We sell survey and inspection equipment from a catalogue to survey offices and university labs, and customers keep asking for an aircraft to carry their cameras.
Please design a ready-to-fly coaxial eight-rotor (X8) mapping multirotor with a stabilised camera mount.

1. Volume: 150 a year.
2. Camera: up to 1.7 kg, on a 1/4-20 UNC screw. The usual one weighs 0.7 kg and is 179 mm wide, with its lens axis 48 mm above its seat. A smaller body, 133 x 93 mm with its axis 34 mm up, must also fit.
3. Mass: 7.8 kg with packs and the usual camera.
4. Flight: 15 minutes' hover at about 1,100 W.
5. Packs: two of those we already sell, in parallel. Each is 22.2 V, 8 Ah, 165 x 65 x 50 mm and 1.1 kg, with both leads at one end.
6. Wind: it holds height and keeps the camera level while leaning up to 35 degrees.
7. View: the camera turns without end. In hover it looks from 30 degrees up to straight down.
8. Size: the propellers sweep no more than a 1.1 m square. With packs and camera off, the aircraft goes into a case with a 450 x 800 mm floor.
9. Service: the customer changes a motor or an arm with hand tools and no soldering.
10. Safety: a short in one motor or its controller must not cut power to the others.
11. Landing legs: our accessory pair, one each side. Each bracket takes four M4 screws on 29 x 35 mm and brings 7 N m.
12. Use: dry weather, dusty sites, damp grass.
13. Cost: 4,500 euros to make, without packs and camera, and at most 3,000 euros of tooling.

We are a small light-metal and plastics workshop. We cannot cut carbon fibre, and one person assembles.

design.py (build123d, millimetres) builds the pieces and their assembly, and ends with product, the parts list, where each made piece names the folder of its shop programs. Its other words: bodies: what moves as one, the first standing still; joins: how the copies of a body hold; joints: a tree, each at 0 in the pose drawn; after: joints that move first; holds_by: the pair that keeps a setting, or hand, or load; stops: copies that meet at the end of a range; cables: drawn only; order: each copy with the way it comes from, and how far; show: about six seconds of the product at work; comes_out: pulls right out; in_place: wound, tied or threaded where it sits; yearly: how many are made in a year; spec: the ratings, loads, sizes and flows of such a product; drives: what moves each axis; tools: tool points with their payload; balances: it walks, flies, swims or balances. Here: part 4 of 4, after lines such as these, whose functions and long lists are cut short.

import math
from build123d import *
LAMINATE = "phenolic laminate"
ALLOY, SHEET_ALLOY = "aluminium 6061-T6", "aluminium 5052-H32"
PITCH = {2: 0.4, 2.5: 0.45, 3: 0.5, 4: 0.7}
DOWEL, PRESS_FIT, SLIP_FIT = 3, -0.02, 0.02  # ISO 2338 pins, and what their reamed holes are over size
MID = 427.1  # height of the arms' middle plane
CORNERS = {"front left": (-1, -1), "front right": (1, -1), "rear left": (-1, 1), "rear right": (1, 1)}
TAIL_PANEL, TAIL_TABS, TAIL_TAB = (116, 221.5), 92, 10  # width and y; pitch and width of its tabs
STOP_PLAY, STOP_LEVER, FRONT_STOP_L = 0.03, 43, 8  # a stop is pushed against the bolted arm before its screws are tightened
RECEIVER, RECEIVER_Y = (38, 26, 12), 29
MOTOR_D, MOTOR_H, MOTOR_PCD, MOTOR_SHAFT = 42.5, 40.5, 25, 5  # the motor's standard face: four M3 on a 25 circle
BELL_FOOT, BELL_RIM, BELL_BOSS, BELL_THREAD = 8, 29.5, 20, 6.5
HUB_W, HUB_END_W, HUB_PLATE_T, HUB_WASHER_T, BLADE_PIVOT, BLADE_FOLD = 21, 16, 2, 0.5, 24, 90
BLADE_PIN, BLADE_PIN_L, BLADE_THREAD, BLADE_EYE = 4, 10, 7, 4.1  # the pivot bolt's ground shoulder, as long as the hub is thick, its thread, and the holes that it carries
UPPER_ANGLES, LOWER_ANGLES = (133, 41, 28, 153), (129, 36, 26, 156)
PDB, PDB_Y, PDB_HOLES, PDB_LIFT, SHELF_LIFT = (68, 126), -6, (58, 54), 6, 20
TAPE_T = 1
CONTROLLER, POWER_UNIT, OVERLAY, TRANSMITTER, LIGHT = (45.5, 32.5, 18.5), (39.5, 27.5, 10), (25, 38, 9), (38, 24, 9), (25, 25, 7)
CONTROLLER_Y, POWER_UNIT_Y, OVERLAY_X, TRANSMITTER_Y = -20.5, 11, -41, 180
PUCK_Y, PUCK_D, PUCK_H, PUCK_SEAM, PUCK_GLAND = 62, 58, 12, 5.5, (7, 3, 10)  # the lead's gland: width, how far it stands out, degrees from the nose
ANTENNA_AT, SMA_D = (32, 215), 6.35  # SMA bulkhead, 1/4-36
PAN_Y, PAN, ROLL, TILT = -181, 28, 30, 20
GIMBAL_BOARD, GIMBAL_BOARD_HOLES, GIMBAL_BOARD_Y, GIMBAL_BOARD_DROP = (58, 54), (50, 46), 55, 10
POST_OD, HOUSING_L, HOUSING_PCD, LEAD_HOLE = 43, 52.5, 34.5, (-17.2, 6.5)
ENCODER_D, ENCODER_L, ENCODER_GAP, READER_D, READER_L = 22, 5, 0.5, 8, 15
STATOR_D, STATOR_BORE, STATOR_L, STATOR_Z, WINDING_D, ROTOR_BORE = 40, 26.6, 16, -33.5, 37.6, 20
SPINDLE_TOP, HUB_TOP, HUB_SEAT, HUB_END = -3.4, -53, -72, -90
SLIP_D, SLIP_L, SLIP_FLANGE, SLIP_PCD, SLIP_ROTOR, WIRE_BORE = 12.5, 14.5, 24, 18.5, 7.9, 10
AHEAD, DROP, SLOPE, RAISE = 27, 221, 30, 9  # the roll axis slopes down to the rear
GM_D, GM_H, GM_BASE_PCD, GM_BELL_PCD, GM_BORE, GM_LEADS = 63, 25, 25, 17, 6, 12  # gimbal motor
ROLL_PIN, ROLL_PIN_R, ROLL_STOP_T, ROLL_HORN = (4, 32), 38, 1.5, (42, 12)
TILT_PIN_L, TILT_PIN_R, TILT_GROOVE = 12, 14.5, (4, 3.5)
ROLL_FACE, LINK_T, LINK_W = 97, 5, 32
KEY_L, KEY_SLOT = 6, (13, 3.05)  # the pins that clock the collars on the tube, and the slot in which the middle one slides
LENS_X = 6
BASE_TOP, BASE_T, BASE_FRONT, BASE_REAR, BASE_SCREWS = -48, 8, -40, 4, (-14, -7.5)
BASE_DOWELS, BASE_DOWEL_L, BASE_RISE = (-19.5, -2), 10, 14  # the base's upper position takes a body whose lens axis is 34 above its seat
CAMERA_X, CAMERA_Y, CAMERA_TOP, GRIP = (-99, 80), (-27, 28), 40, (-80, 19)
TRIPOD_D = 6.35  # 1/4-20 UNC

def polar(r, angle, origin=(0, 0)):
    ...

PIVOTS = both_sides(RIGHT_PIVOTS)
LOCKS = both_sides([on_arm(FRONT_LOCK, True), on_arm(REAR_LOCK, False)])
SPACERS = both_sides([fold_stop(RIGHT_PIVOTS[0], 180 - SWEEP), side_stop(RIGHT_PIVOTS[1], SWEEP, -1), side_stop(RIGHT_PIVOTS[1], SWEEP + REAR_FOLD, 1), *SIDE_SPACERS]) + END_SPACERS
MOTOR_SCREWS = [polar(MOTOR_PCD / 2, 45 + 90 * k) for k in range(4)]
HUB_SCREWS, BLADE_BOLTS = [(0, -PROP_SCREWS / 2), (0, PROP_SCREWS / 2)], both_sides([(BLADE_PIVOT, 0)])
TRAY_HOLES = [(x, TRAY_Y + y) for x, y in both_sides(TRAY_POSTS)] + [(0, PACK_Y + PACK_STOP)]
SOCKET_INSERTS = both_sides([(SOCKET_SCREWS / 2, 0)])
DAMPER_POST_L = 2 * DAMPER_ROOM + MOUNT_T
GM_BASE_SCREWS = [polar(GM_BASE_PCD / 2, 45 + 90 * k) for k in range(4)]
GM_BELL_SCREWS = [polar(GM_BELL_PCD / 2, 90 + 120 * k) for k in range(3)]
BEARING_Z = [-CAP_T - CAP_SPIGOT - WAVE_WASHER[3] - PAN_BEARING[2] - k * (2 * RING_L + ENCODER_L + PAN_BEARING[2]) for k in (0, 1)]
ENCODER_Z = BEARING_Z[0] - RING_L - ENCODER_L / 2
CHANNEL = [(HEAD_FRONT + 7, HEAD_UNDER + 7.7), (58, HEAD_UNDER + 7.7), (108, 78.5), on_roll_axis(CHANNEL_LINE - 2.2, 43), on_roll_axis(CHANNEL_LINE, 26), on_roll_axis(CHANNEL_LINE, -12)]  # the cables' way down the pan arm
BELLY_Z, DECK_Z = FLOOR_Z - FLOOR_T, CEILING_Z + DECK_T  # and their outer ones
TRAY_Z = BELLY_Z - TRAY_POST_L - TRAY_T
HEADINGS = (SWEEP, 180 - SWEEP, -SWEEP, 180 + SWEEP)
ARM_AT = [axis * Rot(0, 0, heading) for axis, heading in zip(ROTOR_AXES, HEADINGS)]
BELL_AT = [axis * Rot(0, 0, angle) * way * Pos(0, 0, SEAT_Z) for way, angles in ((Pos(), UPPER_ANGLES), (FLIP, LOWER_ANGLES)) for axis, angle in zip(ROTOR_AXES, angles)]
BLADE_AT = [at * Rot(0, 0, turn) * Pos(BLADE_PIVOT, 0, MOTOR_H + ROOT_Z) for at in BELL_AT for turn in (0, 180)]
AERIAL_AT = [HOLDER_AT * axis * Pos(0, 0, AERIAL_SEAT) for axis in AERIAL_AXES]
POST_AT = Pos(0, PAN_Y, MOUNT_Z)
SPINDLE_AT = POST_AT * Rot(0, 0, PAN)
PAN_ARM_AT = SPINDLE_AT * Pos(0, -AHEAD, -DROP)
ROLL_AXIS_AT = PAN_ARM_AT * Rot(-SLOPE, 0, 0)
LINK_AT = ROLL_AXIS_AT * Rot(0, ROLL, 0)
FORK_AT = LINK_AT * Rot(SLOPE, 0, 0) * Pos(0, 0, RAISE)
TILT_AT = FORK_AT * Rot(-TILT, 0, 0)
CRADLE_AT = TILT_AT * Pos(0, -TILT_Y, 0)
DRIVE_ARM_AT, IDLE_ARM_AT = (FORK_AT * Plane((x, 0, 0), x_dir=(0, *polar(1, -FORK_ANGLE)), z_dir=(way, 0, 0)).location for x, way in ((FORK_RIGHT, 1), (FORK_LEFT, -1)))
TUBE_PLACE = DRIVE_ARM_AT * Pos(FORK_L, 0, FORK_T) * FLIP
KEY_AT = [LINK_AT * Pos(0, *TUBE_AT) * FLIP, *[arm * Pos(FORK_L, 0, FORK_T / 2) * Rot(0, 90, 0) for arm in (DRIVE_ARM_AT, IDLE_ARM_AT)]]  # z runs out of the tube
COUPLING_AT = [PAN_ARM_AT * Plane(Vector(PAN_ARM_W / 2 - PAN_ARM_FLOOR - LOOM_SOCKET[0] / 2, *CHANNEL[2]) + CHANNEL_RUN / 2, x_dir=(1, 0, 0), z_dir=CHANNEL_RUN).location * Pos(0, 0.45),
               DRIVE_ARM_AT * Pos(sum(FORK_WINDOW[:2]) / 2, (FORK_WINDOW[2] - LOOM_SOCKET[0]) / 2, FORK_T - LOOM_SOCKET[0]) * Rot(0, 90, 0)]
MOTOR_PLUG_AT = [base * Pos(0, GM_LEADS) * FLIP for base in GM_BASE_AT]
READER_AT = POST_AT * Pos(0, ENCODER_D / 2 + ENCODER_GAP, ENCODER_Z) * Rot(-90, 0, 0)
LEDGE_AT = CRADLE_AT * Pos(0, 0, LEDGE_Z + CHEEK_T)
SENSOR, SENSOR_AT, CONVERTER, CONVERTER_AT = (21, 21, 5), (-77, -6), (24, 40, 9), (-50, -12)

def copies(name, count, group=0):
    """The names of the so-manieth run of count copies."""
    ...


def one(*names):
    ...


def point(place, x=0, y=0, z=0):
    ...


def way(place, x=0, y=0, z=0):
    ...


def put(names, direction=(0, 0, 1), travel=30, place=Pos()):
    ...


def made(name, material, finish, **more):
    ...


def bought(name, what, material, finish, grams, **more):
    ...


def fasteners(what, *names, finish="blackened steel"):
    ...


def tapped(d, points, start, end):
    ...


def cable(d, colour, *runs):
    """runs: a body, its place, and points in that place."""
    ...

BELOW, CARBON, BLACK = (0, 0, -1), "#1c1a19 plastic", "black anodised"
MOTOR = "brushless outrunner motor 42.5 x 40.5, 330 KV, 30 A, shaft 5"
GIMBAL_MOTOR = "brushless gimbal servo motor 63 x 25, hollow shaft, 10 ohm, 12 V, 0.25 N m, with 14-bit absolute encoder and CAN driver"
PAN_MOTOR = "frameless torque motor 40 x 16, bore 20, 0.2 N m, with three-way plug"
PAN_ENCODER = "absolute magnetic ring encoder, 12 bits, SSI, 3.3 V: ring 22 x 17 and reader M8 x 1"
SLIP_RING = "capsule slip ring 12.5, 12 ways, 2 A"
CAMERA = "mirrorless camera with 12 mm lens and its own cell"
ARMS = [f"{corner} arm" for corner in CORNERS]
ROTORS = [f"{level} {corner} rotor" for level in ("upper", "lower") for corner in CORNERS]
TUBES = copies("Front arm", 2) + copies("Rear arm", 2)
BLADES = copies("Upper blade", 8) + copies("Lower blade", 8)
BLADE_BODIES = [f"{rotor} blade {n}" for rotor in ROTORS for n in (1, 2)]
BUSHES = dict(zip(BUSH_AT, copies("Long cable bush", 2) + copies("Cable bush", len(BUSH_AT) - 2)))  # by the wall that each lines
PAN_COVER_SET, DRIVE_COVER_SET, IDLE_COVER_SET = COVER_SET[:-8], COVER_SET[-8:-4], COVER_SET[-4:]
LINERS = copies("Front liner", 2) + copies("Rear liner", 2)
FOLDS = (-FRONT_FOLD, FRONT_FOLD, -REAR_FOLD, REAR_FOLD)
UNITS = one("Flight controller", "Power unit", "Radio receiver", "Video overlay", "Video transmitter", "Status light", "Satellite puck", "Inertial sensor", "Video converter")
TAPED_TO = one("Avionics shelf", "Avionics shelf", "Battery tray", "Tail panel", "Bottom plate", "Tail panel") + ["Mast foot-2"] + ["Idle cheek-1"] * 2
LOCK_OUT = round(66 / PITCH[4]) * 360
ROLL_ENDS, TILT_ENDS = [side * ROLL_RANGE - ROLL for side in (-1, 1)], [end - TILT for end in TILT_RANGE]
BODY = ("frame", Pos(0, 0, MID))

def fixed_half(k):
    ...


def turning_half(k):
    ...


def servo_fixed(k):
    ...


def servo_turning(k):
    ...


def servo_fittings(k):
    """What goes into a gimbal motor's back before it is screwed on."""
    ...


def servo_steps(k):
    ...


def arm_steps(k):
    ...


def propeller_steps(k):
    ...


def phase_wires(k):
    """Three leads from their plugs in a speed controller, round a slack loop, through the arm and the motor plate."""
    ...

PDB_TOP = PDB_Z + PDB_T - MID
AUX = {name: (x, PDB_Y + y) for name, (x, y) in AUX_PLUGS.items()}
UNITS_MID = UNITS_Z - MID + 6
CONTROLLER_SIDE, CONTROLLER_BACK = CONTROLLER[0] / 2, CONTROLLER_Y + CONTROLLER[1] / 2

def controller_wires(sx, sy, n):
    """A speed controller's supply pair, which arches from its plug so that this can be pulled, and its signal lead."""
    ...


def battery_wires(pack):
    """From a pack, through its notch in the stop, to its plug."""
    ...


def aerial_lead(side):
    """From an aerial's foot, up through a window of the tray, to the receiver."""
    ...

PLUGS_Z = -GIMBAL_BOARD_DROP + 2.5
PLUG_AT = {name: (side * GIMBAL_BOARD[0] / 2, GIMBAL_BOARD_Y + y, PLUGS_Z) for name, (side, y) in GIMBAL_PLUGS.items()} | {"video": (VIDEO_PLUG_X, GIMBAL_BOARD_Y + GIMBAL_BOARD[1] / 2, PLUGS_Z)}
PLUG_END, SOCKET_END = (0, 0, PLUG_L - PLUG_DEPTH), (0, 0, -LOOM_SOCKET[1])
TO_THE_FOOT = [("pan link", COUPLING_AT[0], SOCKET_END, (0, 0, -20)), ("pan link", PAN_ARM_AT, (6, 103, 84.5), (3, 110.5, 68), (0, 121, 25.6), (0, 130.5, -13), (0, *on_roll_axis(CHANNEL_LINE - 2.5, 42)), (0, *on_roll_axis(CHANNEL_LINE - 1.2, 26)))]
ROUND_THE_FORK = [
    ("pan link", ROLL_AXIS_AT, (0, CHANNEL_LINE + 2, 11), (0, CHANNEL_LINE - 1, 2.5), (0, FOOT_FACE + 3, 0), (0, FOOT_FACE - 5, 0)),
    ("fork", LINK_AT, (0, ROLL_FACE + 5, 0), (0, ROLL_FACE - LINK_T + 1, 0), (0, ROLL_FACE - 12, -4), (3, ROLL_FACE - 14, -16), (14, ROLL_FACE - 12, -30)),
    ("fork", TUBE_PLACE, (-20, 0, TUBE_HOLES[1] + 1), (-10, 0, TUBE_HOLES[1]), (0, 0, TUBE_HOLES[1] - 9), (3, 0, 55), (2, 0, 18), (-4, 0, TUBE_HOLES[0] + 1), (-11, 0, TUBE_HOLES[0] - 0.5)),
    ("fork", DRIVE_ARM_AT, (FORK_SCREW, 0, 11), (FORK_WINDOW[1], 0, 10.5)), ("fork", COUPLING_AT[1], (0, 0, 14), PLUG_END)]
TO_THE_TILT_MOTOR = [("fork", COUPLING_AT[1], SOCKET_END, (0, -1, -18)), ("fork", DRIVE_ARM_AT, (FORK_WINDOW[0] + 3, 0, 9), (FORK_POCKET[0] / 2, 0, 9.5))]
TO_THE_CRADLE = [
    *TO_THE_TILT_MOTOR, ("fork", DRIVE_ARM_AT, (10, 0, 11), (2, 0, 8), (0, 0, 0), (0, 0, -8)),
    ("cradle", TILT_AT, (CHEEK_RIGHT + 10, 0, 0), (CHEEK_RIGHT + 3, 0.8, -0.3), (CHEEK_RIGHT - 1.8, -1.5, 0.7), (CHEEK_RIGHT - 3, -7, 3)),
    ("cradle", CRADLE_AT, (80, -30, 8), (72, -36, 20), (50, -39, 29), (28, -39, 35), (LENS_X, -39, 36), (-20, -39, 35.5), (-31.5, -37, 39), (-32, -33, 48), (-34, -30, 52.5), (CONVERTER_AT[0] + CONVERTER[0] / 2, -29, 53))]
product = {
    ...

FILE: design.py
    "pieces": {k: v for piece in [
        *[made(name, LAMINATE, CARBON) for name in ("Tail panel", "Avionics shelf", "Hub spacer", "Mast rod", "Drive arm cover", "Idle arm cover")],
        *[made(name, ALLOY, BLACK) for name in ("Top plate", "Bottom plate", "Pan arm cover", "Motor plate", "Hub plate", "Front arm", "Rear arm", "Cross tube", "Gimbal mount", "Roll stop", "Root bush")],
        *[made(name, ALLOY, BLACK) for name in ("Body spacer", "Leg mount", "Tip post", "Tray post", "Tip insert", "Mast foot", "Pan housing", "Pan cap", "Pan spindle", "Pan arm", "Roll link", "Drive arm", "Idle arm", "Idler hub", "Cradle base")],
        made("Bearing spacer", ALLOY, "aluminium"),
        *[made(name, SHEET_ALLOY, BLACK) for name in ("Battery tray", "Drive cheek", "Idle cheek", "Lens bridge")],
        *[made(name, "PA12", "black plastic") for name in ("Controller rack", "Pack stop", "Aerial holder", "Sensor hood", "Front liner", "Rear liner")],
        made("Distribution board", "FR4", "black plastic"), made("Gimbal board", "FR4", "green plastic"),
        made("Grip pad", "rubber", "black rubber"), made("Stop pad", "foam", "dark grey foam"),
        bought("Motor base", MOTOR, "aluminium", "aluminium", 23, threads=tapped(3, MOTOR_SCREWS, 0, 5)),
        bought("Motor stator", MOTOR, "copper on silicon steel", "copper", 82),
        bought("Motor bearing", MOTOR, "bearing steel", "steel", 2),
        bought("Motor bell", MOTOR, "aluminium and steel", "#a39e98 paint", 22, threads=tapped(3, HUB_SCREWS, MOTOR_H, MOTOR_H - BELL_THREAD)),
        bought("Motor magnet ring", MOTOR, "steel ring with neodymium magnets", "#2a2624 paint", 49),
        bought("Upper blade", "carbon folding blade 18 x 6, anticlockwise", "carbon fibre", CARBON, 15),
        bought("Lower blade", "carbon folding blade 18 x 6, clockwise", "carbon fibre", CARBON, 15),
        bought("Speed controller", "brushless speed controller 60 A, 6S, opto, with three bullet sockets", "board in heat-shrink sleeve", "#38383a plastic", 50),
        bought("Phase plug", "bullet plug 3.5, gold-plated, 50 A, sleeved", "brass", "black plastic", 0.8),
        bought("Battery pack", "lithium polymer pack 6S 22.2 V 8 Ah, 15C steady and 30C in bursts, with balance lead", "lithium polymer", "#26262a plastic", 1100),
        bought("Pack strap", "hook-and-loop battery strap 20 x 400", "webbing", "black fabric", 8, flexible=True),
        bought("Pack belt", "hook-and-loop strap 20 x 550", "webbing", "black fabric", 11, flexible=True),
        bought("Battery socket", "two-pole board socket with 8 mm contacts, 150 A, solder pins 14 apart, flange with two M3 brass inserts", "PA6", "#26262a plastic", 17, threads=tapped(3, SOCKET_INSERTS, 0, 4)),
        bought("Controller socket", "XT60 socket, upright, for boards, 30 A steady and 60 A at peak", "PA6 and gold-plated brass", "#26262a plastic", 3.3),
        bought("Controller plug", "XT60 plug with lead sheath, 30 A steady and 60 A at peak", "PA6 and gold-plated brass", "#26262a plastic", 3.7),
        bought("Battery plug", "two-pole anti-spark plug with 8 mm contacts, 150 A", "PA6", "#26262a plastic", 15),
        bought("Cable tie", "cable tie 3.6 x 200, nylon, 180 N", "pa66", "black plastic", 1, flexible=True),
        bought("Foam tape", "double-sided foam tape pad 20 x 20 x 1", "foam", "dark grey foam", 0.2),
        bought("Flight controller", "flight controller with gyros and barometer, 8 motor outputs, camera trigger output and exposure input, 5 V 1.5 W", "aluminium case", "#d8c4c0 paint", 27),
        bought("Power unit", "power unit 7.4 to 26 V in, 5 V 3 A out", "aluminium case", "dark grey paint", 28),
        bought("Radio receiver", "radio receiver 2.4 GHz, 14 channels, 5 V, with two aerial sockets", "ABS", "black plastic", 12),
        bought("Receiver aerial", "sleeve dipole antenna 2.4 GHz, 5 x 95, flexible sheath, on a 1.1 coax lead with micro plug", "TPE", "black plastic", 3),
        bought("Video overlay", "video data overlay 5 V 200 mA", "ABS", "dark grey plastic", 14),
        bought("Video transmitter", "video transmitter 5.8 GHz 600 mW, 12 V", "aluminium case", "dark grey paint", 22),
        bought("Status light", "status light module 5 V", "PC", "white plastic", 13),
        bought("Satellite puck", "satellite receiver and compass puck, 5 V", "ABS", "white plastic", 30),
        bought("Video antenna", "stub antenna 5.8 GHz on SMA bulkhead, with nut", "brass and TPE", "black plastic", 5, threads=[{"male": True, "d": SMA_D, "pitch": 0.706, "from": [0, 0, 0], "to": [0, 0, -8]}]),
        bought("Antenna nut", "SMA panel nut 1/4-36", "brass", "brass", 0.5, threads=[{"male": False, "d": SMA_D, "pitch": 0.706, "from": [0, 0, 0], "to": [0, 0, 2]}]),
        bought("Damper", "silicone vibration damper bush 15 x 6.6, bore 6, neck 10, 15 Shore A, 14 N/mm", "silicone", "black rubber", 1.3),
        bought("Damper post", "aluminium round spacer M3 x 16, threaded, outside 6", "aluminium", BLACK, 0.9, threads=tapped(3, [(0, 0)], 0, DAMPER_POST_L)),
        bought("Damper washer", "large washer 3.2 x 15 x 1, blackened steel", "steel", "blackened steel", 1.3),
        bought("Front stop", "aluminium round spacer M3 x 8, threaded, outside 6", "aluminium", BLACK, 0.5, threads=tapped(3, [(0, 0)], 0, FRONT_STOP_L)),
        bought("Lock washer", "wedge-locking washer pair M4, 4.4 x 7.6 x 1.8, to DIN 25201-4, reusable", "hardened steel", "zinc steel", 0.4),
        bought("Pivot washer", "neoprene washer 12 x 22 x 1, 60 Shore A, self-adhesive", "neoprene rubber", "black rubber", 0.35),
        bought("Blade bolt", "precision shoulder screw 4 x 10 (+0.05/0), thread M3 x 7, hardened stainless steel", "stainless steel", "stainless steel", 2, threads=[{"male": True, "d": 3, "pitch": PITCH[3], "from": [0, 0, -BLADE_PIN_L], "to": [0, 0, -BLADE_PIN_L - BLADE_THREAD]}]),
        bought("Blade shim", "shim ring 4 x 8 x 0.5, stainless steel, DIN 988", "stainless steel", "stainless steel", 0.15),
        bought("Blade spring", "wave spring washer 9 x 4.3 x 0.2, two waves, free height 1, 15 N at 0.7, stainless", "stainless spring steel", "stainless steel", 0.08, flexible=True),
        bought("Lead grommet", "flanged oval rubber cable grommet for a 7.4 x 13 slot, 2.5 long", "rubber", "black rubber", 0.15),
        bought("Cable bush", "flanged rubber cable grommet for a 7 mm hole, 3 long", "rubber", "black rubber", 0.1),
        bought("Long cable bush", "flanged rubber cable grommet for a 7 mm hole, 4.8 long", "rubber", "black rubber", 0.15),
        bought("Board spacer", "aluminium round spacer M3 x 6, plain, outside 6", "aluminium", "aluminium", 0.3),
        bought("Shelf spacer", "aluminium round spacer M3 x 20, threaded, outside 6", "aluminium", "aluminium", 1.2, threads=tapped(3, [(0, 0)], 0, SHELF_LIFT)),
        bought("Gimbal board spacer", "aluminium round spacer M3 x 10, threaded, outside 6", "aluminium", "aluminium", 0.6, threads=tapped(3, [(0, 0)], 0, GIMBAL_BOARD_DROP)),
        bought("Pan stator", PAN_MOTOR, "copper on silicon steel", "copper", 85),
        bought("Pan rotor", PAN_MOTOR, "steel ring with neodymium magnets", "nickel", 25),
        bought("Slip ring case", SLIP_RING, "PC", "black plastic", 6),
        bought("Slip ring rotor", SLIP_RING, "PC and gold-plated brass", "brass", 3),
        bought("Slip ring sleeve", "silicone sleeve 7.7 x 10.2 x 5", "silicone", "white rubber", 0.2),
        bought("Pan encoder ring", PAN_ENCODER, "steel ring with rubber magnet", "steel", 4),
        bought("Pan encoder reader", PAN_ENCODER, "brass", "black plastic", 3, threads=[{"male": True, "d": READER_D, "pitch": 1, "from": [0, 0, 0], "to": [0, 0, READER_L]}]),
        bought("Wave washer", "wave spring washer for a 26 bore, 25.6 x 21.4 x 0.3, 40 N", "spring steel", "blackened spring steel", 0.4, flexible=True),
        bought("Circlip", "shaft snap ring SW 17, 1.2 thick, groove 16.4 x 1.3", "spring steel", "blackened spring steel", 0.8, flexible=True),
        bought("Loom plug", "keyed micro circular plug 4.5 x 10, 12 ways, 2 A", "PBT", "black plastic", 0.4),
        bought("Loom socket", "keyed micro circular socket, 12 ways, 2 A, in a self-adhesive holder 6 x 6 x 12", "PBT", "black plastic", 0.7),
        bought("Gimbal motor base", GIMBAL_MOTOR, "aluminium", "#7d7872 paint", 36, threads=tapped(3, GM_BASE_SCREWS, 0, 5)),
        bought("Gimbal motor stator", GIMBAL_MOTOR, "copper on silicon steel", "copper", 72),
        bought("Gimbal motor board", GIMBAL_MOTOR, "FR4", "green plastic", 6),
        bought("Gimbal motor encoder ring", GIMBAL_MOTOR, "rubber magnet on steel", "steel", 3),
        bought("Gimbal motor bell", GIMBAL_MOTOR, "aluminium and steel", BLACK, 60, threads=tapped(3, GM_BELL_SCREWS, GM_H, GM_H - 5.8)),
        bought("Idler washer", "large washer ISO7093 M4, 12 x 1, zinc steel", "steel", "zinc steel", 0.8),
        bought("Inertial sensor", "inertial sensor module, gyro and accelerometer, 12 V, CAN", "FR4", "blue plastic", 3),
        bought("Video converter", "HDMI to composite video converter, 12 V, with through ways for CAN, shutter release and flash contact", "FR4", "green plastic", 18),
        bought("Camera body", CAMERA, "magnesium and plastics", "#202022 plastic", 560, threads=[{"male": False, "d": TRIPOD_D, "pitch": 1.27, "from": [0, 0, BASE_TOP], "to": [0, 0, BASE_TOP + 7]}]),
        bought("Lens barrel", CAMERA, "aluminium", "#bdb6aa paint", 105),
        bought("Lens front", CAMERA, "glass", "#0e0c0c plastic", 25),
        bought("Camera screw", "camera screw 1/4-20 x 13, slotted", "stainless steel", "stainless steel", 8, threads=[{"male": True, "d": TRIPOD_D, "pitch": 1.27, "from": [0, 0, 0], "to": [0, 0, -13]}]),
        fasteners("BEARING 6803", "Pan bearing inner ring", "Pan bearing outer ring", finish="steel"),
        fasteners("BEARING 6800", "Tilt bearing inner ring", "Tilt bearing outer ring", finish="steel"),
        fasteners("ISO7380 M2.5x6", "Cover screw"), fasteners("ISO4762 M2x5", "Bridge screw", "Slip ring screw"), fasteners("ISO4762 M2x3", "Ring screw", finish="stainless steel"),
        fasteners("ISO7380 M3x5", "Mast screw"), fasteners("ISO7380 M3x6", "Motor screw", "Socket screw", "Gimbal board screw"),
        fasteners("ISO7380 M3x8", "Spacer screw", "Leg mount screw", "Stop screw", "Post screw", "Shelf screw", "Damper screw", "Mount screw", "Tilt motor screw", "Cheek screw"),
        fasteners("ISO7380 M3x10", "Insert screw", "Link screw", "Base screw"), fasteners("ISO7380 M3x16", "Hub screw", finish="stainless steel"),
        fasteners("ISO7380 M3x14", "Housing screw"), fasteners("ISO7380 M3x16", "Stack screw"), fasteners("ISO7380 M4x8", "Idler screw"), fasteners("ISO7380 M4x10", "Tray screw"),
        fasteners("ISO4762 M3x10", "Pan arm screw"), fasteners("ISO4762 M3x12", "Roll motor screw"),
        fasteners("ISO4762 M3x14", "Collar screw"), fasteners("ISO4762 M3x20", "Fork screw"), fasteners("ISO4762 M4x65", "Pivot bolt", "Lock bolt"),
        fasteners("ISO10511 M3", "Blade nut", finish="stainless steel"), fasteners("ISO7089 M3", "Hub washer", "Nut washer", finish="stainless steel"), fasteners("ISO10511 M4", "Pivot nut"),
        fasteners("NYLON M4", "Blade washer", finish="black plastic"),
        fasteners("CLINCH M4", "Press nut"), fasteners("ISO4035 M8x1", "Reader nut"), fasteners("TAPPING 2.9x9.5", "Rack screw", "Hood screw", "Holder screw"),
        *[fasteners(f"ISO2338 {d}x{length}", name, finish="steel") for name, d, length in (("Tube pin", DOWEL, KEY_L), ("Base dowel", DOWEL, BASE_DOWEL_L), ("Tilt pin", DOWEL, TILT_PIN_L), ("Roll pin", *ROLL_PIN))],
    ] for k, v in piece.items()},
    "bodies": {
        "frame": one("Bottom plate"),
        **{arm: [TUBES[k], f"Tip insert-{k + 1}", LINERS[k], *copies("Root bush", 4, k), *copies("Pivot washer", 2, k), *copies("Tip post", 2, k),
                 *[name for pod in (k, k + 4) for name in [f"Motor plate-{pod + 1}", f"Lead grommet-{pod + 1}", *fixed_half(pod), *copies("Motor screw", 4, pod), *copies("Post screw", 2, pod), *copies("Insert screw", 2, pod)]]] for k, arm in enumerate(ARMS)},
        **{f"{corner} lock": [f"Lock bolt-{k + 1}", f"Lock washer-{k + 1}"] for k, corner in enumerate(CORNERS)},
        **{rotor: [*turning_half(k), f"Hub spacer-{k + 1}", *[name for part in ("Hub plate", "Hub washer", "Hub screw", "Blade washer", "Blade shim", "Blade spring", "Blade bolt", "Nut washer", "Blade nut") for name in copies(part, 2, k)]] for k, rotor in enumerate(ROTORS)},
        **{body: [blade] for body, blade in zip(BLADE_BODIES, BLADES)},
        "pan link": one("Pan spindle", "Pan rotor", "Pan encoder ring", "Circlip", "Slip ring rotor", "Slip ring sleeve", "Pan arm", "Pan arm cover", "Long cable bush", "Loom socket", "Loom plug", "Roll stop") + servo_fixed(1) + servo_fittings(1)
        + copies("Pan bearing inner ring", 2) + copies("Bearing spacer", 2) + copies("Pan arm screw", 4) + copies("Roll motor screw", 4) + PAN_COVER_SET,
        "fork": one("Roll link", "Roll pin", "Cross tube", "Drive arm", "Idle arm", "Drive arm cover", "Idle arm cover", "Tilt bearing outer ring") + ["Loom socket-2", "Loom plug-2", BUSHES["Cross tube-1"], BUSHES["Gimbal motor bell-1"]]
        + servo_turning(1) + servo_fixed(2) + servo_fittings(2) + copies("Tube pin", 3) + copies("Link screw", 3) + copies("Collar screw", 2) + copies("Fork screw", 2) + copies("Tilt motor screw", 4) + DRIVE_COVER_SET + IDLE_COVER_SET,
        "cradle": one("Cradle base", "Drive cheek", "Idle cheek", "Lens bridge", "Idler hub", "Tilt pin", "Idler washer", "Idler screw", "Tilt bearing inner ring", "Inertial sensor", "Video converter", "Sensor hood", "Camera body", "Lens barrel", "Lens front", "Camera screw")
        + servo_turning(2) + [BUSHES["Gimbal motor bell-2"], "Foam tape-8", "Foam tape-9"] + copies("Cheek screw", 6) + copies("Base screw", 4) + copies("Base dowel", 4) + copies("Bridge screw", 4) + copies("Ring screw", 4) + copies("Hood screw", 2),
    },
    # Screws in metal threads that have no lock nut or wedge washer are fitted with medium thread locker, which is not listed
    "joins": [
        *[[name, TUBES[k], "glue"] for k in range(4) for name in [LINERS[k], *copies("Root bush", 4, k), *copies("Pivot washer", 2, k)]],
        *[[nut, "Top plate-1", "press"] for nut in copies("Press nut", 4)],
        *[[tape, other, "glue"] for tape, *others in zip(copies("Foam tape", 9), UNITS, TAPED_TO) for other in others],
        *[[f"Cable tie-{k + 1}", name, "tie"] for k in range(2) for name in [f"Controller rack-{k + 1}", *copies("Speed controller", 4, k)[1::2]]],
        *[[name, f"Controller rack-{k + 1}", "glue"] for k in range(2) for name in copies("Speed controller", 4, k)],  # thin double-sided tape, not drawn
        *[[strap, pack, "tie"] for strap in copies("Pack strap", 2) + one("Pack belt") for pack in copies("Battery pack", 2)],  # closed by hook and loop
        # Sprung contacts hold the plugs, and a hand pulls them out
        *[[f"Battery plug-{k}", f"Battery socket-{k}", "press"] for k in (1, 2)],
        *[[plug, socket, "press"] for plug, socket in zip(copies("Controller plug", 8), copies("Controller socket", 8))],
        *[[plug, f"Speed controller-{k + 1}", "press"] for k in range(8) for plug in copies("Phase plug", 3, k)],
        *[[plug, socket, "press"] for plug, socket in zip(copies("Loom plug", 4), copies("Loom socket", 2) + copies("Gimbal motor base", 2))],
        ["Loom socket-1", "Pan arm-1", "glue"], ["Loom socket-2", "Drive arm-1", "glue"],
        *[["Mast rod-1", foot, "glue"] for foot in copies("Mast foot", 2)],
        *[[bush, wall, "press"] for wall, bush in BUSHES.items()],
        *[[grommet, plate, "press"] for grommet, plate in zip(copies("Lead grommet", 8), copies("Motor plate", 8))],
        *[[pin, seat, "press"] for pin, seat in zip(copies("Tube pin", 3) + one("Roll pin", "Tilt pin") + copies("Base dowel", 4), one("Roll link", "Drive arm", "Idle arm", "Roll link", "Idler hub") + 4 * one("Cradle base"))],
        *[[socket, "Distribution board-1", "solder"] for socket in copies("Battery socket", 2) + copies("Controller socket", 8)],
        ["Grip pad-1", "Battery tray-1", "glue"], ["Stop pad-1", "Pack stop-1", "glue"], *[[aerial, "Aerial holder-1", "glue"] for aerial in copies("Receiver aerial", 2)],
        ["Pan stator-1", "Pan housing-1", "glue"], ["Pan rotor-1", "Pan spindle-1", "glue"], ["Circlip-1", "Pan spindle-1", "snap"],
        ["Pan encoder ring-1", "Pan spindle-1", "glue"],
        *[["Slip ring sleeve-1", other, "press"] for other in one("Slip ring rotor", "Pan spindle")],  # the soft sleeve turns the rotor and puts no side load on it
        # The bearings are light push fits; shoulders, spacers, the circlip, the cover and the idler screw locate them
        # The upper pan bearing's outer ring slides, so that the wave washer preloads both.
        *[[ring, "Pan spindle-1", "press"] for ring in copies("Pan bearing inner ring", 2)], ["Pan bearing outer ring-2", "Pan housing-1", "press"],
        ["Tilt bearing outer ring-1", "Idle arm-1", "press"], ["Tilt bearing inner ring-1", "Idler hub-1", "press"],
        *[[collar, "Cross tube-1", "clamp"] for collar in one("Roll link", "Drive arm", "Idle arm")],
    ],
    "joints": [
        # A lock bolt comes out before its arm folds; the squeezed pivot washers then hold the arm where it is left.
        *[{"name": f"{corner} lock", "type": "screw", "on": "frame", "moves": f"{corner} lock", "at": [*LOCKS[k], MID], "axis": BELOW, "pitch": PITCH[4], "range": [0, LOCK_OUT], "comes_out": True} for k, corner in enumerate(CORNERS)],
        *[{"name": f"{corner} fold", "type": "hinge", "on": "frame", "moves": ARMS[k], "at": [*PIVOTS[k], MID], "axis": [0, 0, 1], "range": sorted([0, FOLDS[k]]), "holds_by": [f"Pivot washer-{2 * k + 1}", "Top plate-1"],
           "after": {f"{corner} lock": LOCK_OUT, ROTORS[k]: HEADINGS[k] - UPPER_ANGLES[k], ROTORS[k + 4]: LOWER_ANGLES[k] - HEADINGS[k]}} for k, corner in enumerate(CORNERS)],
        *[{"name": rotor, "type": "hinge", "on": ARMS[k % 4], "moves": rotor, "at": point(BELL_AT[k]), "axis": way(BELL_AT[k], z=1)} for k, rotor in enumerate(ROTORS)],
        *[{"name": body, "type": "hinge", "on": ROTORS[k // 2], "moves": body, "at": point(BLADE_AT[k]), "axis": [0, 0, 1], "range": [-BLADE_FOLD, BLADE_FOLD], "holds_by": [f"Blade washer-{k + 1}", BLADES[k]]} for k, body in enumerate(BLADE_BODIES)],
        {"name": "pan", "type": "hinge", "on": "frame", "moves": "pan link", "at": point(POST_AT, z=BEARING_Z[0]), "axis": [0, 0, 1]},
        {"name": "roll", "type": "hinge", "on": "pan link", "moves": "fork", "at": point(ROLL_AXIS_AT, y=ROLL_FACE + GM_H / 2), "axis": way(ROLL_AXIS_AT, y=1), "range": ROLL_ENDS},
        {"name": "tilt", "type": "hinge", "on": "fork", "moves": "cradle", "at": point(FORK_AT), "axis": way(FORK_AT, x=-1), "range": TILT_ENDS},
    ],
    "stops": [
        *[{"joint": f"{corner} fold", "at": end, "between": [TUBES[k], stop]} for k, corner in enumerate(CORNERS) for end, stop in ((0, f"{'Front stop' if k < 2 else 'Body spacer'}-{k + 1}"), (FOLDS[k], f"Body spacer-{(1, 2, 5, 6)[k]}"))],
        *[{"joint": "roll", "at": end, "between": one("Roll pin", "Roll stop")} for end in ROLL_ENDS],
        *[{"joint": "tilt", "at": end, "between": one("Tilt pin", "Idle arm")} for end in TILT_ENDS],
        *[{"joint": body, "at": end, "between": [BLADES[k], f"Hub spacer-{k // 2 + 1}"]} for k, body in enumerate(BLADE_BODIES) for end in (-BLADE_FOLD, BLADE_FOLD)],
    ],
    "drives": [
        *[{"joint": rotor, "by": [f"Motor stator-{k + 1}", f"Motor magnet ring-{k + 1}"], "rated": 0.48, "peak": 0.85, "speed": 29200, "brake": False} for k, rotor in enumerate(ROTORS)],
        {"joint": "pan", "by": one("Pan stator", "Pan rotor"), "rated": 0.2, "peak": 0.25, "speed": 120, "brake": False},
        *[{"joint": joint, "by": [f"Gimbal motor stator-{k}", f"Gimbal motor bell-{k}"], "rated": 0.25, "peak": 0.38, "speed": 120, "brake": False} for k, joint in ((1, "roll"), (2, "tilt"))],
    ],
    "tools": [{"on": "Camera body-1", "at": point(TILT_AT), "payload_kg": 1.7}],
    "balances": True,  # it flies. Its two landing legs are an accessory: each bolts to a leg mount, and splays down between the gimbal's sweep and the tray

    # Rails
    #   12 V, 5 A: the distribution board's converter. At its output a 5 A fuse feeds the gimbal board (3.9 A at peak) and a 1 A fuse the video transmitter (0.4 A).
    #     On the gimbal board each 2 A supply way of the slip ring has a fuse of its own: roll 1.5 A, tilt 1.5 A, cradle 0.5 A. Each has its own return.
    #   5 V, 3 A: the power unit behind a 2 A fuse, for the flight controller and, through it, receiver, puck, overlay and light.
    # Protection: each branch from the board has its fuse, meant to keep one short from stopping the other rotors, which is still to be tested; the packs' own leads have none.
    #   The flight controller watches the packs' voltage through the power unit and lands before they run flat; the charger balances the cells.
    # Drives and sensors
    #   Each rotor: a 60 A speed controller, 29.3 A at peak; 14 AWG pair with an XT60 plug from a 40 A plug-in blade fuse on the board, signal lead from the flight controller, three plugged 16 AWG phases through the arm.
    #   Pan: bridge U2 of the gimbal board, 1.2 A, phases through the housing's lead hole. Its absolute encoder has its own lead to the board.
    #   Roll and tilt: each motor has its driver and absolute encoder, 1.2 A. 12 V and CAN come through the slip ring, a plug in the pan arm and, for tilt, the roll shaft, the cross tube and a plug in the drive arm.
    #   Inertial sensor (CAN) and video converter: the same way, then through the tilt shaft. The video has its own return. The camera has its own cell.
    #   Shutter: the flight controller's trigger output works Q1 on the gimbal board, which closes the camera's remote socket; the flash contact sends the moment of exposure back. Each has a way of the slip ring.
    #   Receiver: on the tray, with a lead to the flight controller and a coax lead to each of its two aerials.
    # Stop: a stick command disarms the motors; pulling the two plugs isolates everything.
    "cables": [
        *[wire for k in range(8) for wire in phase_wires(k)],
        *[wire for sx, sy in CORNERS.values() for n in (0, 1) for wire in controller_wires(sx, sy, n)],
        *battery_wires(0), *battery_wires(1), aerial_lead(-1), aerial_lead(1),
        cable(2.4, "red", (*BODY, (*AUX["power unit"], PDB_TOP + 10), (-28.5, 8, -2), (-29, 8, 3.5), (-25.5, 8, 9.5), (-POWER_UNIT[0] / 2, 8, 12))),
        cable(2, "black", (*BODY, (POWER_UNIT[0] / 2, 8, 12), (27, 7, 14), (31, 0, 17), (28.5, -6, 19.5), (CONTROLLER_SIDE, -8.5, 21))),
        cable(2, "black", (*BODY, (-CONTROLLER_SIDE, -8, 20), (-33, -4, 20), (-43, 12, 14), (-43, 34, -12), (-37, 46, -27), (-24, 57, -33), (-8, 64, -38), (0, 65, -52), (0, 64.5, -85), (0, 63, -112), (0, 54, -125), (0, RECEIVER_Y + RECEIVER[1] / 2, TRAY_Z - MID + 9))),
        cable(2, "grey", (*BODY, (OVERLAY_X + OVERLAY[0] / 2, TAIL_PANEL[1] - 5, 14), (-21, 213, 15), (-15, 200, 18), (-9, 170, 20), (-8, 110, 22), (-8, 62, 23), (-8, 20, 22), (-8, CONTROLLER_BACK, 21))),
        cable(3, "black", (*BODY, (*polar(PUCK_D / 2 + PUCK_GLAND[1], PUCK_GLAND[2] - 90, (0, PUCK_Y)), 61), (6.5, 24.5, 58), (9.5, 12.5, 41.5), (17.5, -2, 30.5), (30, -9.5, 33), (42, -13.5, 30), (45, -17.5, 22), (41, -20, 14.5), (32, CONTROLLER_Y, UNITS_MID), (CONTROLLER_SIDE, CONTROLLER_Y, UNITS_MID))),
        cable(2, "black", (*BODY, (-LIGHT[0] / 2, TAIL_PANEL[1] + 8, 0), (-18, TAIL_PANEL[1] + 6.5, 0), (-21, TAIL_PANEL[1] + 1, 0), (-18, 205, 3), (-5, 170, 14), (-3, 140, 18), (-4, 70, 23), (-4, 30, 22.5), (-4, CONTROLLER_BACK, 21))),
        cable(2, "yellow", (*BODY, (OVERLAY_X + OVERLAY[0] / 2, TAIL_PANEL[1] - 5, -14), (-21, 214.5, -15), (-14, 207, -18), (-12, 199, -20), (-12, TRANSMITTER_Y + TRANSMITTER[1] / 2, -20))),
        cable(2, "red", (*BODY, (*AUX["video"], PDB_TOP + 10), (28.5, 9, -2), (34, 10.5, 2.5), (43, 16.5, -2), (40.5, 28, -15.5), (36, 50, -21), (33, 90, -21), (33, 140, -21), (28, 172, -21), (TRANSMITTER[0] / 2, 178, -20))),
        cable(2, "black", (*BODY, (12, TRANSMITTER_Y + TRANSMITTER[1] / 2, -20), (15, 202, -19), (28, 212, -5), (*ANTENNA_AT, 10), (*ANTENNA_AT, DECK_Z - MID - 8))),
        cable(2.4, "red", (*BODY, (*AUX["gimbal"], PDB_TOP + 10), (27.5, -4, -2), (30, -4, 4.5), (36.5, -5.5, 8), (46, -10, 1.5), (45, -26, -11), (42, -66, -21), (43, -88, -38)), ("frame", POST_AT, (42, 80, PLUGS_Z), (37, 71, PLUGS_Z), PLUG_AT["power"])),
        cable(2.4, "white", (*BODY, (-CONTROLLER_SIDE, -22, 17), (-33, -24, 17), (-42, -36, 8), (-43, -66, -21), (-43, -88, -38)), ("frame", POST_AT, (-42, 78, PLUGS_Z), (-37, 69, PLUGS_Z), PLUG_AT["control"])),
        cable(1.6, "yellow", (*BODY, (OVERLAY_X, TAIL_PANEL[1] - OVERLAY[2] - TAPE_T, -16), (-38, 202, -19), (-32, 178, -21), (-33, 140, -21), (-33, 90, -21), (-36, 50, -22), (-36, -40, -22), (-36, -66, -24), (-35, -79, -36)), ("frame", POST_AT, (-24, 97, PLUGS_Z), (-15, 89, PLUGS_Z), PLUG_AT["video"])),
        cable(2, "black", ("frame", POST_AT, PLUG_AT["pan"], (-36, 43, PLUGS_Z), (-40, 36, PLUGS_Z), (-40, 18, -6), (-39, 9, 0), (-34, 5, 6.5), (-25, 2, 8), (LEAD_HOLE[0] - 2, 0.5, 6.5), (LEAD_HOLE[0], 0, 1), (LEAD_HOLE[0], 0, -12), (LEAD_HOLE[0], 0, STATOR_Z + 2.5))),
        cable(1.6, "black", ("frame", POST_AT, PLUG_AT["encoder"], (-37, 55, PLUGS_Z), (-43, 50, -10), (-35, 43, -16), (-14, 38, ENCODER_Z), (-2, 33, ENCODER_Z)), ("frame", READER_AT, (0, 0, READER_L + 1))),
        # The slip ring's twelve fixed leads lie side by side as a ribbon.
        cable(1.6, "black", ("frame", POST_AT, PLUG_AT["slip ring"], (36, 49.5, PLUGS_Z), (41, 42, PLUGS_Z), (41, 20, -6), (40, 10, -1), (35, 6, 6), (25, 4, 7.3), (7, 1, 7.3), (1.5, 0, 5.5), (0, 0, 2))),
        cable(3, "grey", ("pan link", SPINDLE_AT, *[(0, 0, z) for z in (-SLIP_L - 7, -45, HUB_SEAT + 6, HUB_SEAT - 2)]), ("pan link", PAN_ARM_AT, (0, AHEAD + 7, CHANNEL[0][1]), (3, 50, CHANNEL[0][1]), (7, 64, 131.5)), ("pan link", COUPLING_AT[0], (0, 0, 14), PLUG_END)),
        cable(1.6, "grey", *TO_THE_FOOT, ("pan link", MOTOR_PLUG_AT[0], (0, -5, 12), (0, -1.5, 9.5), PLUG_END)),
        cable(3, "grey", *TO_THE_FOOT, *ROUND_THE_FORK),
        cable(1.6, "grey", *TO_THE_TILT_MOTOR, ("fork", DRIVE_ARM_AT, (13, -4, 11)), ("fork", MOTOR_PLUG_AT[1], (5, 1.5, 11.5), (1.2, 0.4, 9.5), PLUG_END)),
        # To the cradle: supply, CAN and shutter in one sheath, and beside it the screened video lead.
        *[cable(d, colour, *[(body, Pos(0, 0, beside) * place, *points) for body, place, *points in TO_THE_CRADLE]) for d, colour, beside in ((2.2, "grey", -0.7), (1.2, "black", 1))],
        cable(1.6, "black", ("cradle", LEDGE_AT, (CONVERTER_AT[0] - CONVERTER[0] / 2, SENSOR_AT[1], 4), (SENSOR_AT[0] + SENSOR[0] / 2, SENSOR_AT[1], 4))),
        cable(2.4, "black", ("cradle", CRADLE_AT, (CONVERTER_AT[0] + CONVERTER[0] / 2, 4, 53), (-34, 5, 53), (-32, 12, 53), (-33, 22, 51), (-35, 33, 44), (-20, 33, 33), (40, 33, 33), (68, 31, 30), (74, 25.5, 28))),
        cable(1.6, "black", ("cradle", CRADLE_AT, (CONVERTER_AT[0] + CONVERTER[0] / 2, 6, 51), (-34, 6.3, 51), (-31, 13, 51), (-35, 24, 48), (-50, 33, 38), (-75, 33, 28), (-88, 31, 22), (-93, 26.4, 20))),  # to the remote socket
        cable(1.6, "black", ("cradle", CRADLE_AT, (CONVERTER_AT[0] + CONVERTER[0] / 2, 2, 55), (-34, 2.5, 55), (-30, 10, 56), (-29, 30, 61), (-22, 39, 72), (-8, 37, 81), (4, 29, 82.5), (LENS_X, 21, CAMERA_TOP + 42))),  # to the flash contact
    ],
    "order": [
        {"put": one("Bottom plate")},
        put(copies("Body spacer", len(SPACERS))), put(copies("Spacer screw", len(SPACERS)), BELOW, 12),
        put(copies("Leg mount", 2)), put(copies("Leg mount screw", 4), BELOW, 12),
        put(copies("Tray post", len(TRAY_HOLES)), BELOW), put(copies("Tray screw", len(TRAY_HOLES)), travel=15),
        put(copies("Damper post", 4), BELOW), put(copies("Damper screw", 4), travel=10),
        put(copies("Controller rack", 2)), put(copies("Rack screw", 4), BELOW, 12),
        put(copies("Speed controller", 8)), {"put": copies("Cable tie", 2), "in_place": "tied"},
        # All that is soldered to the distribution board is soldered on the bench, before its coat; on the airframe it is only plugged.
        {"group": "power board", "steps": [{"put": one("Distribution board")}, put(copies("Controller socket", 8), travel=10), put(copies("Battery socket", 2), BELOW, 10)]},
        put(copies("Board spacer", 4)), put(["@power board"], travel=40), put(copies("Socket screw", 4), BELOW, 10), put(copies("Shelf spacer", 4)), put(copies("Stack screw", 4), BELOW, 18),
        put(one("Avionics shelf")), put(copies("Shelf screw", 4), travel=10), put(copies("Controller plug", 8), travel=10),
        put([f"Foam tape-{k}" for k in (1, 2, 5)]), put(one("Flight controller", "Power unit", "Video transmitter")),
        {"group": "tail", "steps": [{"put": one("Tail panel")}, put(["Foam tape-4"], (0, -1, 0)), put(one("Video overlay"), (0, -1, 0)), put(["Foam tape-6"], (0, 1, 0)), put(one("Status light"), (0, 1, 0))]}, put(["@tail"], travel=60),
        *[step for k in range(4) for step in (arm_steps(k), put([f"@{ARMS[k]}"], (-1, 0, 0), 140, ARM_AT[k]))],
        *[{"put": copies("Phase plug", 12, k), "path": [[0, 8 * side, 0], [0, 0, 50]]} for k, side in enumerate((-1, 1))],
        {"group": "deck", "steps": [
            {"put": one("Top plate")}, put(copies("Press nut", 4)), put(copies("Front stop", 2), BELOW, 10), put(copies("Stop screw", 2), travel=10),
            put(one("Mast foot")), put(copies("Mast screw", 2), BELOW, 10), put(one("Mast rod")), put(["Mast foot-2"]), put(["Foam tape-7"]), put(one("Satellite puck")),
            put(one("Video antenna")), put(one("Antenna nut"), BELOW, 10)]},
        put(["@deck"]), put(copies("Spacer screw", len(SPACERS), 1) + copies("Leg mount screw", 4, 1), travel=12),
        put(copies("Pivot bolt", 4), BELOW, 70), put(copies("Pivot nut", 4), travel=12), put(copies("Lock washer", 4), BELOW, 5), put(copies("Lock bolt", 4), BELOW, 70),
        {"group": "tray", "steps": [
            {"put": one("Battery tray")}, put(one("Grip pad")), put(one("Aerial holder"), BELOW, 10), put(copies("Holder screw", 2), travel=12), *[put([f"Receiver aerial-{k + 1}"], travel=20, place=at) for k, at in enumerate(AERIAL_AT)],
            put(["Foam tape-3"]), put(one("Radio receiver")), put(one("Pack stop"), travel=5), put(one("Stop pad"), (0, 1, 0), 10)]},
        put(["@tray"], BELOW, 120), put(copies("Tray screw", len(TRAY_HOLES), 1), BELOW, 15),
        {"group": "gimbal", "steps": [
            {"put": one("Pan housing")}, put(one("Pan stator"), BELOW), put(["Pan bearing inner ring-2", "Pan bearing outer ring-2"]),
            {"group": "spindle", "steps": [{"put": one("Pan spindle")}, put(one("Pan rotor"), travel=50)]}, put(["@spindle"], BELOW, 50),
            put(["Bearing spacer-2"]), put(one("Pan encoder ring")), put(one("Bearing spacer")), put(one("Pan bearing inner ring", "Pan bearing outer ring")), put(one("Circlip")),
            put(one("Wave washer")), put(one("Pan cap")), put(one("Pan encoder reader"), (0, 1, 0), 15), put(one("Reader nut"), (0, 1, 0), 8),
            put(one("Gimbal mount")), put(copies("Housing screw", 4), travel=16), put([BUSHES["Gimbal mount-1"]], travel=5),
            {"group": "slip ring", "steps": [{"put": one("Slip ring case", "Slip ring rotor")}, put(one("Slip ring sleeve"), BELOW, 8)]}, put(["@slip ring"], travel=35), put(copies("Slip ring screw", 3), travel=8),
            put(copies("Gimbal board spacer", 4), BELOW, 12), put(copies("Mount screw", 4), travel=10), put(one("Gimbal board"), BELOW, 60), put(copies("Gimbal board screw", 4), BELOW, 10),
            {"group": "pan arm", "steps": [{"put": one("Pan arm")}, put(one("Long cable bush"), travel=6), put(one("Loom socket"), (-1, 0, 0), 30, PAN_ARM_AT)]},
            put(["@pan arm"], BELOW), put(copies("Pan arm screw", 4), BELOW, 26), {"put": one("Loom plug"), "path": [way(COUPLING_AT[0], z=5), way(PAN_ARM_AT, x=-30)]},
            {"group": "fork", "steps": [
                {"put": one("Roll link")}, put(one("Roll pin"), (0, 1, 0), 8, LINK_AT), servo_steps(1), put(["@servo 1"], (0, 1, 0), 40, LINK_AT), put(copies("Link screw", 3), (0, -1, 0), 12, LINK_AT),
                put(one("Cross tube"), (1, 0, 0), 160, FORK_AT), put(one("Tube pin"), travel=8, place=KEY_AT[0]), put(copies("Collar screw", 2), BELOW, 16, LINK_AT), put([BUSHES["Cross tube-1"]], (-1, 0, 0), 5, TUBE_PLACE),
                {"group": "cradle", "steps": [
                    {"put": one("Cradle base")}, put(copies("Base dowel", 2), (1, 0, 0), 10, FORK_AT), put(copies("Base dowel", 2, 1), (-1, 0, 0), 10, FORK_AT),
                    {"group": "drive side", "steps": [{"put": one("Drive cheek")}, servo_steps(2), put(["@servo 2"], (1, 0, 0), 20, FORK_AT), put(copies("Cheek screw", 3), (-1, 0, 0), 10, FORK_AT)]},
                    put(["@drive side"], (1, 0, 0), 20, FORK_AT), put(copies("Base screw", 2), (1, 0, 0), 12, FORK_AT),
                    {"group": "idle side", "steps": [
                        {"put": one("Idle cheek")}, put(one("Idler hub"), (-1, 0, 0), 20, FORK_AT), put(one("Tilt pin"), (-1, 0, 0), 15, FORK_AT), put(copies("Cheek screw", 3, 1), (1, 0, 0), 10, FORK_AT),
                        put(["Foam tape-8", "Foam tape-9"], place=CRADLE_AT), put(UNITS[7:], place=CRADLE_AT), put(one("Sensor hood"), place=CRADLE_AT), put(copies("Hood screw", 2), BELOW, 12, CRADLE_AT)]},
                    put(["@idle side"], (-1, 0, 0), 90, FORK_AT), put(copies("Base screw", 2, 1), (-1, 0, 0), 12, FORK_AT),
                    put(one("Lens bridge"), (0, -1, 0), 50, CRADLE_AT), put(copies("Bridge screw", 2), (1, 0, 0), 8, FORK_AT), put(copies("Bridge screw", 2, 1), (-1, 0, 0), 8, FORK_AT), put(copies("Ring screw", 4), (0, -1, 0), 5, CRADLE_AT),
                    put(one("Camera body", "Lens barrel", "Lens front"), (0, 1, 0), 140, CRADLE_AT), put(one("Camera screw"), BELOW, 16, CRADLE_AT),
                    put(one("Drive arm"), (1, 0, 0), 20, FORK_AT), put(copies("Tilt motor screw", 4), (1, 0, 0), 20, FORK_AT), put(["Loom socket-2"], (1, 0, 0), 15, FORK_AT)]},
                put(["@cradle"], (1, 0, 0), 280, FORK_AT), put(["Tube pin-2"], travel=8, place=KEY_AT[1]), put(one("Idle arm"), (-1, 0, 0), 30, FORK_AT), put(["Tube pin-3"], travel=8, place=KEY_AT[2]),
                put(one("Tilt bearing inner ring", "Tilt bearing outer ring"), (-1, 0, 0), 15, FORK_AT), put(one("Idler washer"), (-1, 0, 0), 10, FORK_AT), put(one("Idler screw"), (-1, 0, 0), 12, FORK_AT),
                put(one("Fork screw"), (0, 1, 0), 25, DRIVE_ARM_AT), put(["Fork screw-2"], (0, 1, 0), 25, IDLE_ARM_AT),
                put(one("Idle arm cover"), (-1, 0, 0), 15, FORK_AT), put(IDLE_COVER_SET, (-1, 0, 0), 10, FORK_AT), put(one("Roll stop"), (0, 1, 0), 10, LINK_AT)]},
            put(["@fork"], (0, -1, 0), 260, LINK_AT), put(copies("Roll motor screw", 4), (0, 1, 0), 26, LINK_AT), {"put": ["Loom plug-2"], "path": [way(COUPLING_AT[1], z=5), way(FORK_AT, x=15)]},
            put(one("Pan arm cover"), (-1, 0, 0), 15, PAN_ARM_AT), put(PAN_COVER_SET, (-1, 0, 0), 10, PAN_ARM_AT),
            put(one("Drive arm cover"), (1, 0, 0), 15, FORK_AT), put(DRIVE_COVER_SET, (1, 0, 0), 10, FORK_AT),
            put(copies("Damper", 4), travel=10), put(copies("Damper", 4, 1), BELOW, 10)]},
        put(["@gimbal"], BELOW, 40), put(copies("Damper washer", 4), BELOW, 5), put(copies("Damper screw", 4, 1), BELOW, 10),
        put(["Battery pack-1"], (0, 1, 0), 260), put(["Battery pack-2"], (0, 1, 0), 260), {"put": copies("Pack strap", 2), "in_place": "tied"}, {"put": one("Pack belt"), "in_place": "tied"}, put(copies("Battery plug", 2), BELOW, 15),
        *[step for k in range(8) for step in (propeller_steps(k), put([f"@propeller {k + 1}"], place=BELL_AT[k]), *[put(copies(part, 2, k), travel=18, place=BELL_AT[k]) for part in ("Hub washer", "Hub screw")])],
    ],
    "show": [{"move": {**{rotor: 1440 * (k + 1) for rotor in ROTORS}, **pose}, "seconds": 1.5, "steady": True} for k, pose in enumerate([
        {"pan": -PAN, "roll": -ROLL, "tilt": -TILT}, {"tilt": -90 - TILT}, {"pan": -90 - PAN, "roll": -15 - ROLL, "tilt": -45 - TILT}, {"pan": 0, "roll": 0, "tilt": 0}])],
    "spec": {"grams": 7800, "volts": 22.2, "watts": 1100, "run_hours": 0.25},
}
